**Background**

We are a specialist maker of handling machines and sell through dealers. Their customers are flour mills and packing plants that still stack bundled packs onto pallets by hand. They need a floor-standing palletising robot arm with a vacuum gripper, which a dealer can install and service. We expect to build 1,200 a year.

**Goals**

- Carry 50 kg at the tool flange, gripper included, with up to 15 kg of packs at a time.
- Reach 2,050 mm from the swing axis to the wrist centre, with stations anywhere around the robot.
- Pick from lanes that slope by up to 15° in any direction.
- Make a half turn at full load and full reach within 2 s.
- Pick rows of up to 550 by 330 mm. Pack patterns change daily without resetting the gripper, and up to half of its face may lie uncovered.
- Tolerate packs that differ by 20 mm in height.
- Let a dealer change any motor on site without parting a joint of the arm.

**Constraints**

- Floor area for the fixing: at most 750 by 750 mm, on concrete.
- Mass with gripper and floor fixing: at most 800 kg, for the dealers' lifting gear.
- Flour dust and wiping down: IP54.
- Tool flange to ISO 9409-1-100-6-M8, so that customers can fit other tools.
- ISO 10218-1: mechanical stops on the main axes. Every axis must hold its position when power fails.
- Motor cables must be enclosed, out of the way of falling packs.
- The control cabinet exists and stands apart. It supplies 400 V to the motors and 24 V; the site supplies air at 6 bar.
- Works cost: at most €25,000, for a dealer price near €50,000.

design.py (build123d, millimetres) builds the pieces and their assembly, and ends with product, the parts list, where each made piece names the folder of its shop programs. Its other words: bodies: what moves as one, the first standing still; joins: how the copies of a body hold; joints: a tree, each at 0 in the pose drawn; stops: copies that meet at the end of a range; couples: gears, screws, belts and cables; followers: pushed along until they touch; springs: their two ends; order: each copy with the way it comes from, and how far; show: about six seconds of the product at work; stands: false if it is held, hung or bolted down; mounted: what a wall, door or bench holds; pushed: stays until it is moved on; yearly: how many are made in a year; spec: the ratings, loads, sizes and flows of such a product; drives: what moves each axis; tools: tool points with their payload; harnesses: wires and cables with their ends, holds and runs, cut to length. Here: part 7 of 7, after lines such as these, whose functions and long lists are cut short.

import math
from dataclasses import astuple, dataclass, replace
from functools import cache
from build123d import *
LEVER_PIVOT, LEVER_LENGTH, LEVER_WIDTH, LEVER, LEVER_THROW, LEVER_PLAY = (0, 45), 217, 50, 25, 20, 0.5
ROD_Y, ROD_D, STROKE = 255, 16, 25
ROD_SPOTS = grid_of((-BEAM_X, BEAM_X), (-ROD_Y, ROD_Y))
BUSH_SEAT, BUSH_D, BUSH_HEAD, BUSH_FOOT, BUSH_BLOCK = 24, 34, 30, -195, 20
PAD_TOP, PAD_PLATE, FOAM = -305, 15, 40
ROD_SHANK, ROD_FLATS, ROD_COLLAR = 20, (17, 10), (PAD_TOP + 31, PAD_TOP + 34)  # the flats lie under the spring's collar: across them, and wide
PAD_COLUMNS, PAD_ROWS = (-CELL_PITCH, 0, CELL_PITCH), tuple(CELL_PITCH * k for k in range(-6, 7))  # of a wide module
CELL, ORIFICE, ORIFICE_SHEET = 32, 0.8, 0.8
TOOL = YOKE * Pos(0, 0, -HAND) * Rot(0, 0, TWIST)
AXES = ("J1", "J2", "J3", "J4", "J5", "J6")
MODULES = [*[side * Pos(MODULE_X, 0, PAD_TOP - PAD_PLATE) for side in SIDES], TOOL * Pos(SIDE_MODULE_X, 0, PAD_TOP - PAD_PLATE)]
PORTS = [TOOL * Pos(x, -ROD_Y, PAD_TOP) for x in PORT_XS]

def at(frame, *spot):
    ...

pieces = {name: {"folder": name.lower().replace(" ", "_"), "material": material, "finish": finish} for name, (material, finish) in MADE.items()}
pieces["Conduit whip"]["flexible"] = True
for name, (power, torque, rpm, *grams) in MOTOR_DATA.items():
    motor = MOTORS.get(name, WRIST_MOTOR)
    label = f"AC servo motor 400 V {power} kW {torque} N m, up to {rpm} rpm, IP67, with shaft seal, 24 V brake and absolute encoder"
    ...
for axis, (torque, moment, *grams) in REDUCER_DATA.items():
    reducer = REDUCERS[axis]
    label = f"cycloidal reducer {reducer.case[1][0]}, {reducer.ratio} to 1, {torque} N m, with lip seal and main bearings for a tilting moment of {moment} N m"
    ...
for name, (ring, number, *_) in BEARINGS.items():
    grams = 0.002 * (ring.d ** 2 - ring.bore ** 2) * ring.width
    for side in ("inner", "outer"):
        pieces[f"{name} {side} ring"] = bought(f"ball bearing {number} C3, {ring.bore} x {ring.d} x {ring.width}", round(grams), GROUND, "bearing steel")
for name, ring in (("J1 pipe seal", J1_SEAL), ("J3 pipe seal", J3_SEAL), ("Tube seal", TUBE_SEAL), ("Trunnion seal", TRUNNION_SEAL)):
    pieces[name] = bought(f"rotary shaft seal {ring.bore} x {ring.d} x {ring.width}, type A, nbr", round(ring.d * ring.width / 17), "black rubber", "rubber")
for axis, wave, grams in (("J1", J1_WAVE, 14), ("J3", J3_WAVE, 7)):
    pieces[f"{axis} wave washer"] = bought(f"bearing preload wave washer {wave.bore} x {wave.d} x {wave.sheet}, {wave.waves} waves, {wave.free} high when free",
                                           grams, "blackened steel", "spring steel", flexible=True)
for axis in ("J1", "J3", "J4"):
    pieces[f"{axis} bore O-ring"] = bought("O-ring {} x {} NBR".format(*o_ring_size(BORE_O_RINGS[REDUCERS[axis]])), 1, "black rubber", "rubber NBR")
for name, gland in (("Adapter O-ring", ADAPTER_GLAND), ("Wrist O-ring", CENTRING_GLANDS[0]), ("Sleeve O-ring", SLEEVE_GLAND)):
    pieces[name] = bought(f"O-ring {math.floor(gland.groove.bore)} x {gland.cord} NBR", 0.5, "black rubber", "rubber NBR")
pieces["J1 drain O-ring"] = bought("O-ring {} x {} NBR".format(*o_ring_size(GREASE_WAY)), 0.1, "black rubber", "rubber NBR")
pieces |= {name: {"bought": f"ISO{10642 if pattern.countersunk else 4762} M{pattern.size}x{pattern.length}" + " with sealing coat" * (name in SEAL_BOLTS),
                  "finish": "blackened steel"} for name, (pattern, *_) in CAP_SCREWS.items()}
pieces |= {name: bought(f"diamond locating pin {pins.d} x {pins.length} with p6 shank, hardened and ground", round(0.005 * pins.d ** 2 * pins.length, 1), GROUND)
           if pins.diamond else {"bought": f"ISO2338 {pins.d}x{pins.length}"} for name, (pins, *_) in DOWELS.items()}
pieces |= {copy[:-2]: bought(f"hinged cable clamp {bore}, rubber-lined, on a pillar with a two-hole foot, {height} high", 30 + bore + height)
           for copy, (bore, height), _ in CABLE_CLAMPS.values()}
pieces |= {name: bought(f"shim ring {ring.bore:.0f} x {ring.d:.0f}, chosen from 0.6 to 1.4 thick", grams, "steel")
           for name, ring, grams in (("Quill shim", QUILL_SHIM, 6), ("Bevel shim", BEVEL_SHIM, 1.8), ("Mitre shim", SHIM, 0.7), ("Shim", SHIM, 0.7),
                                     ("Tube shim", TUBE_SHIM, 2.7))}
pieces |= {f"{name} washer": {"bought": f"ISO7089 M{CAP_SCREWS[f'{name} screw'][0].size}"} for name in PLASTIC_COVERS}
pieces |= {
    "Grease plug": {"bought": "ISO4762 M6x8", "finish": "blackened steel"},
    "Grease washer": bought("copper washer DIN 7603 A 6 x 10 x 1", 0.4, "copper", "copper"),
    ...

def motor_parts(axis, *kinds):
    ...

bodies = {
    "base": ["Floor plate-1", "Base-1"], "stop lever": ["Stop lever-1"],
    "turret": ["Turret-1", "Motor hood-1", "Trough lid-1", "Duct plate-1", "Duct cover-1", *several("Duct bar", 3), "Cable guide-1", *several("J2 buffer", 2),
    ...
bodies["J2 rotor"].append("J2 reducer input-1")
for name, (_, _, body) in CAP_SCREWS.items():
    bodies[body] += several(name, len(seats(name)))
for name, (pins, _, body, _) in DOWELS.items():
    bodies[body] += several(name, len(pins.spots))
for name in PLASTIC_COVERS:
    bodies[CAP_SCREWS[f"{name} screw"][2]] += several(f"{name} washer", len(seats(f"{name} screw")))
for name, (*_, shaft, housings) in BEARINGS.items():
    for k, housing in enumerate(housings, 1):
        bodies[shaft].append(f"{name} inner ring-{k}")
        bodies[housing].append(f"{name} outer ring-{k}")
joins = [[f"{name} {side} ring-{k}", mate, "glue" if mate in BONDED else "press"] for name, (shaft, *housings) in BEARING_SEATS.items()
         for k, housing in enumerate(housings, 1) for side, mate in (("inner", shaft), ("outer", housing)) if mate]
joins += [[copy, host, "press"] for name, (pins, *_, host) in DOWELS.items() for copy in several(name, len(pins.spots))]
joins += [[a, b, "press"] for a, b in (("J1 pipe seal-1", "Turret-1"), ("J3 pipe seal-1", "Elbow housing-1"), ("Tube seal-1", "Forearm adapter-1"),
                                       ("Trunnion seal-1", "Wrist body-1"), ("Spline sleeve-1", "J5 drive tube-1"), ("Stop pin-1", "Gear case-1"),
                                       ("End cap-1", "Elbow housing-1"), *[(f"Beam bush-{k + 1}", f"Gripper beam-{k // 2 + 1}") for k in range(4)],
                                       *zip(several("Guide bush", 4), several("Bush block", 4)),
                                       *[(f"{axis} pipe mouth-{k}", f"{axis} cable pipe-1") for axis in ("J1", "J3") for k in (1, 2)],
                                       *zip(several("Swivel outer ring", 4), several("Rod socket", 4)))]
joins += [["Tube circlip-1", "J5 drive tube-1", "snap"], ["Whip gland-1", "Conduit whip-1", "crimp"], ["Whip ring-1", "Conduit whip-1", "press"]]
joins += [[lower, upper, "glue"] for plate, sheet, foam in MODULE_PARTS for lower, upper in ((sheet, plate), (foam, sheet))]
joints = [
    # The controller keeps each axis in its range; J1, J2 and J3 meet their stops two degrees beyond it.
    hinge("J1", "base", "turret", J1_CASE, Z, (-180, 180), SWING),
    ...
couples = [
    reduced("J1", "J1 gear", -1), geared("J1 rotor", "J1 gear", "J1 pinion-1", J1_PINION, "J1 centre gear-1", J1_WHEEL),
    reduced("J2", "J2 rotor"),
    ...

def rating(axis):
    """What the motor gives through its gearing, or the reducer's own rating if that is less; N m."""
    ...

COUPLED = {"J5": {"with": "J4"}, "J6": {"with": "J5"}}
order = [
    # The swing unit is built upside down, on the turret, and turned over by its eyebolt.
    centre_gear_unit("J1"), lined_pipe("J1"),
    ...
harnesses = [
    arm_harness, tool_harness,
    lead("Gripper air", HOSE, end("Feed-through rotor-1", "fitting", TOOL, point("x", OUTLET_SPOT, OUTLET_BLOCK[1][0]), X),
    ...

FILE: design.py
product = {
    "name": "Six-axis palletising robot, 50 kg, with vacuum gripper",
    "yearly": 1200,
    "pieces": pieces,
    "bodies": bodies,
    "joins": joins,
    "joints": joints,
    "couples": couples,
    "stops": [{"joint": "pad float", "at": 0, "between": ["Rod washer-1", "Gripper beam-1"]},
              {"joint": "pad float", "at": STROKE, "between": ["Guide rod-1", "Guide bush-1"]},
              *[{"joint": "stop lever", "at": throw, "between": ["Stop lever-1", f"J1 buffer-{k}"]} for k, throw in enumerate((0, 2 * LEVER_THROW), 1)]],
    "followers": [{"joint": "stop lever", "between": ["Stop lever-1", "Turret-1"], "pushed": True}],
    "springs": [{"copy": f"Pad spring-{k}", "from": ["gripper", at(TOOL, x, y, BUSH_FOOT)], "to": ["pad", at(TOOL, x, y, ROD_COLLAR[1])]}
                for k, (x, y) in enumerate(ROD_SPOTS, 1)],
    "drives": [{"joint": axis, "by": motor_parts(axis, "motor stator", "motor rotor"), **rating(axis), "brake": True} | COUPLED.get(axis, {})
               for axis in AXES],
    "tools": [{"on": "Tool flange-1", "at": at(TOOL), "payload_kg": 50}],
    "harnesses": harnesses,
    "order": order,
    "show": [{"move": {"J2": -25, "J3": 0, "J5": 25}, "seconds": 1},
             {"move": {"J2": -30, "J3": 40, "J5": -10}, "seconds": 1},
             {"move": {"J1": -182, "J2": -60, "J3": 55, "J4": 15, "J5": 5, "J6": -90}, "seconds": 1.6},
             {"move": {"J2": -85, "J3": 57, "J4": 0, "J5": 28}, "seconds": 1},
             {"move": {"J1": 0, "J2": 0, "J3": 0, "J5": 0, "J6": 0}, "seconds": 1.8}],
    "stands": False,
    "mounted": ["Floor plate-1"],
    # The arm's 560 kg, and an estimate of 82 kg for the floor plate and 30 kg for gripper and conduit.
    # IP54 comes from the sealed motors and sockets, and from plugs that seal on each core: no cover has to keep water from a contact.
    "spec": {"grams": 672000, "mates": [["Tool flange-1", "PCD 100"]], "ip": 54,
             # Suction, 0.3 bar below the room: from one of the foam's 91 open cells, by its orifice and the channels, to its module's port
             "flows": [{"of": "air", "bar": 0.3, "in": at(MODULES[0], PAD_COLUMNS[-1], PAD_ROWS[0], -FOAM / 2), "out": at(PORTS[0], 0, 0, -2), "bore": ORIFICE}]},
}
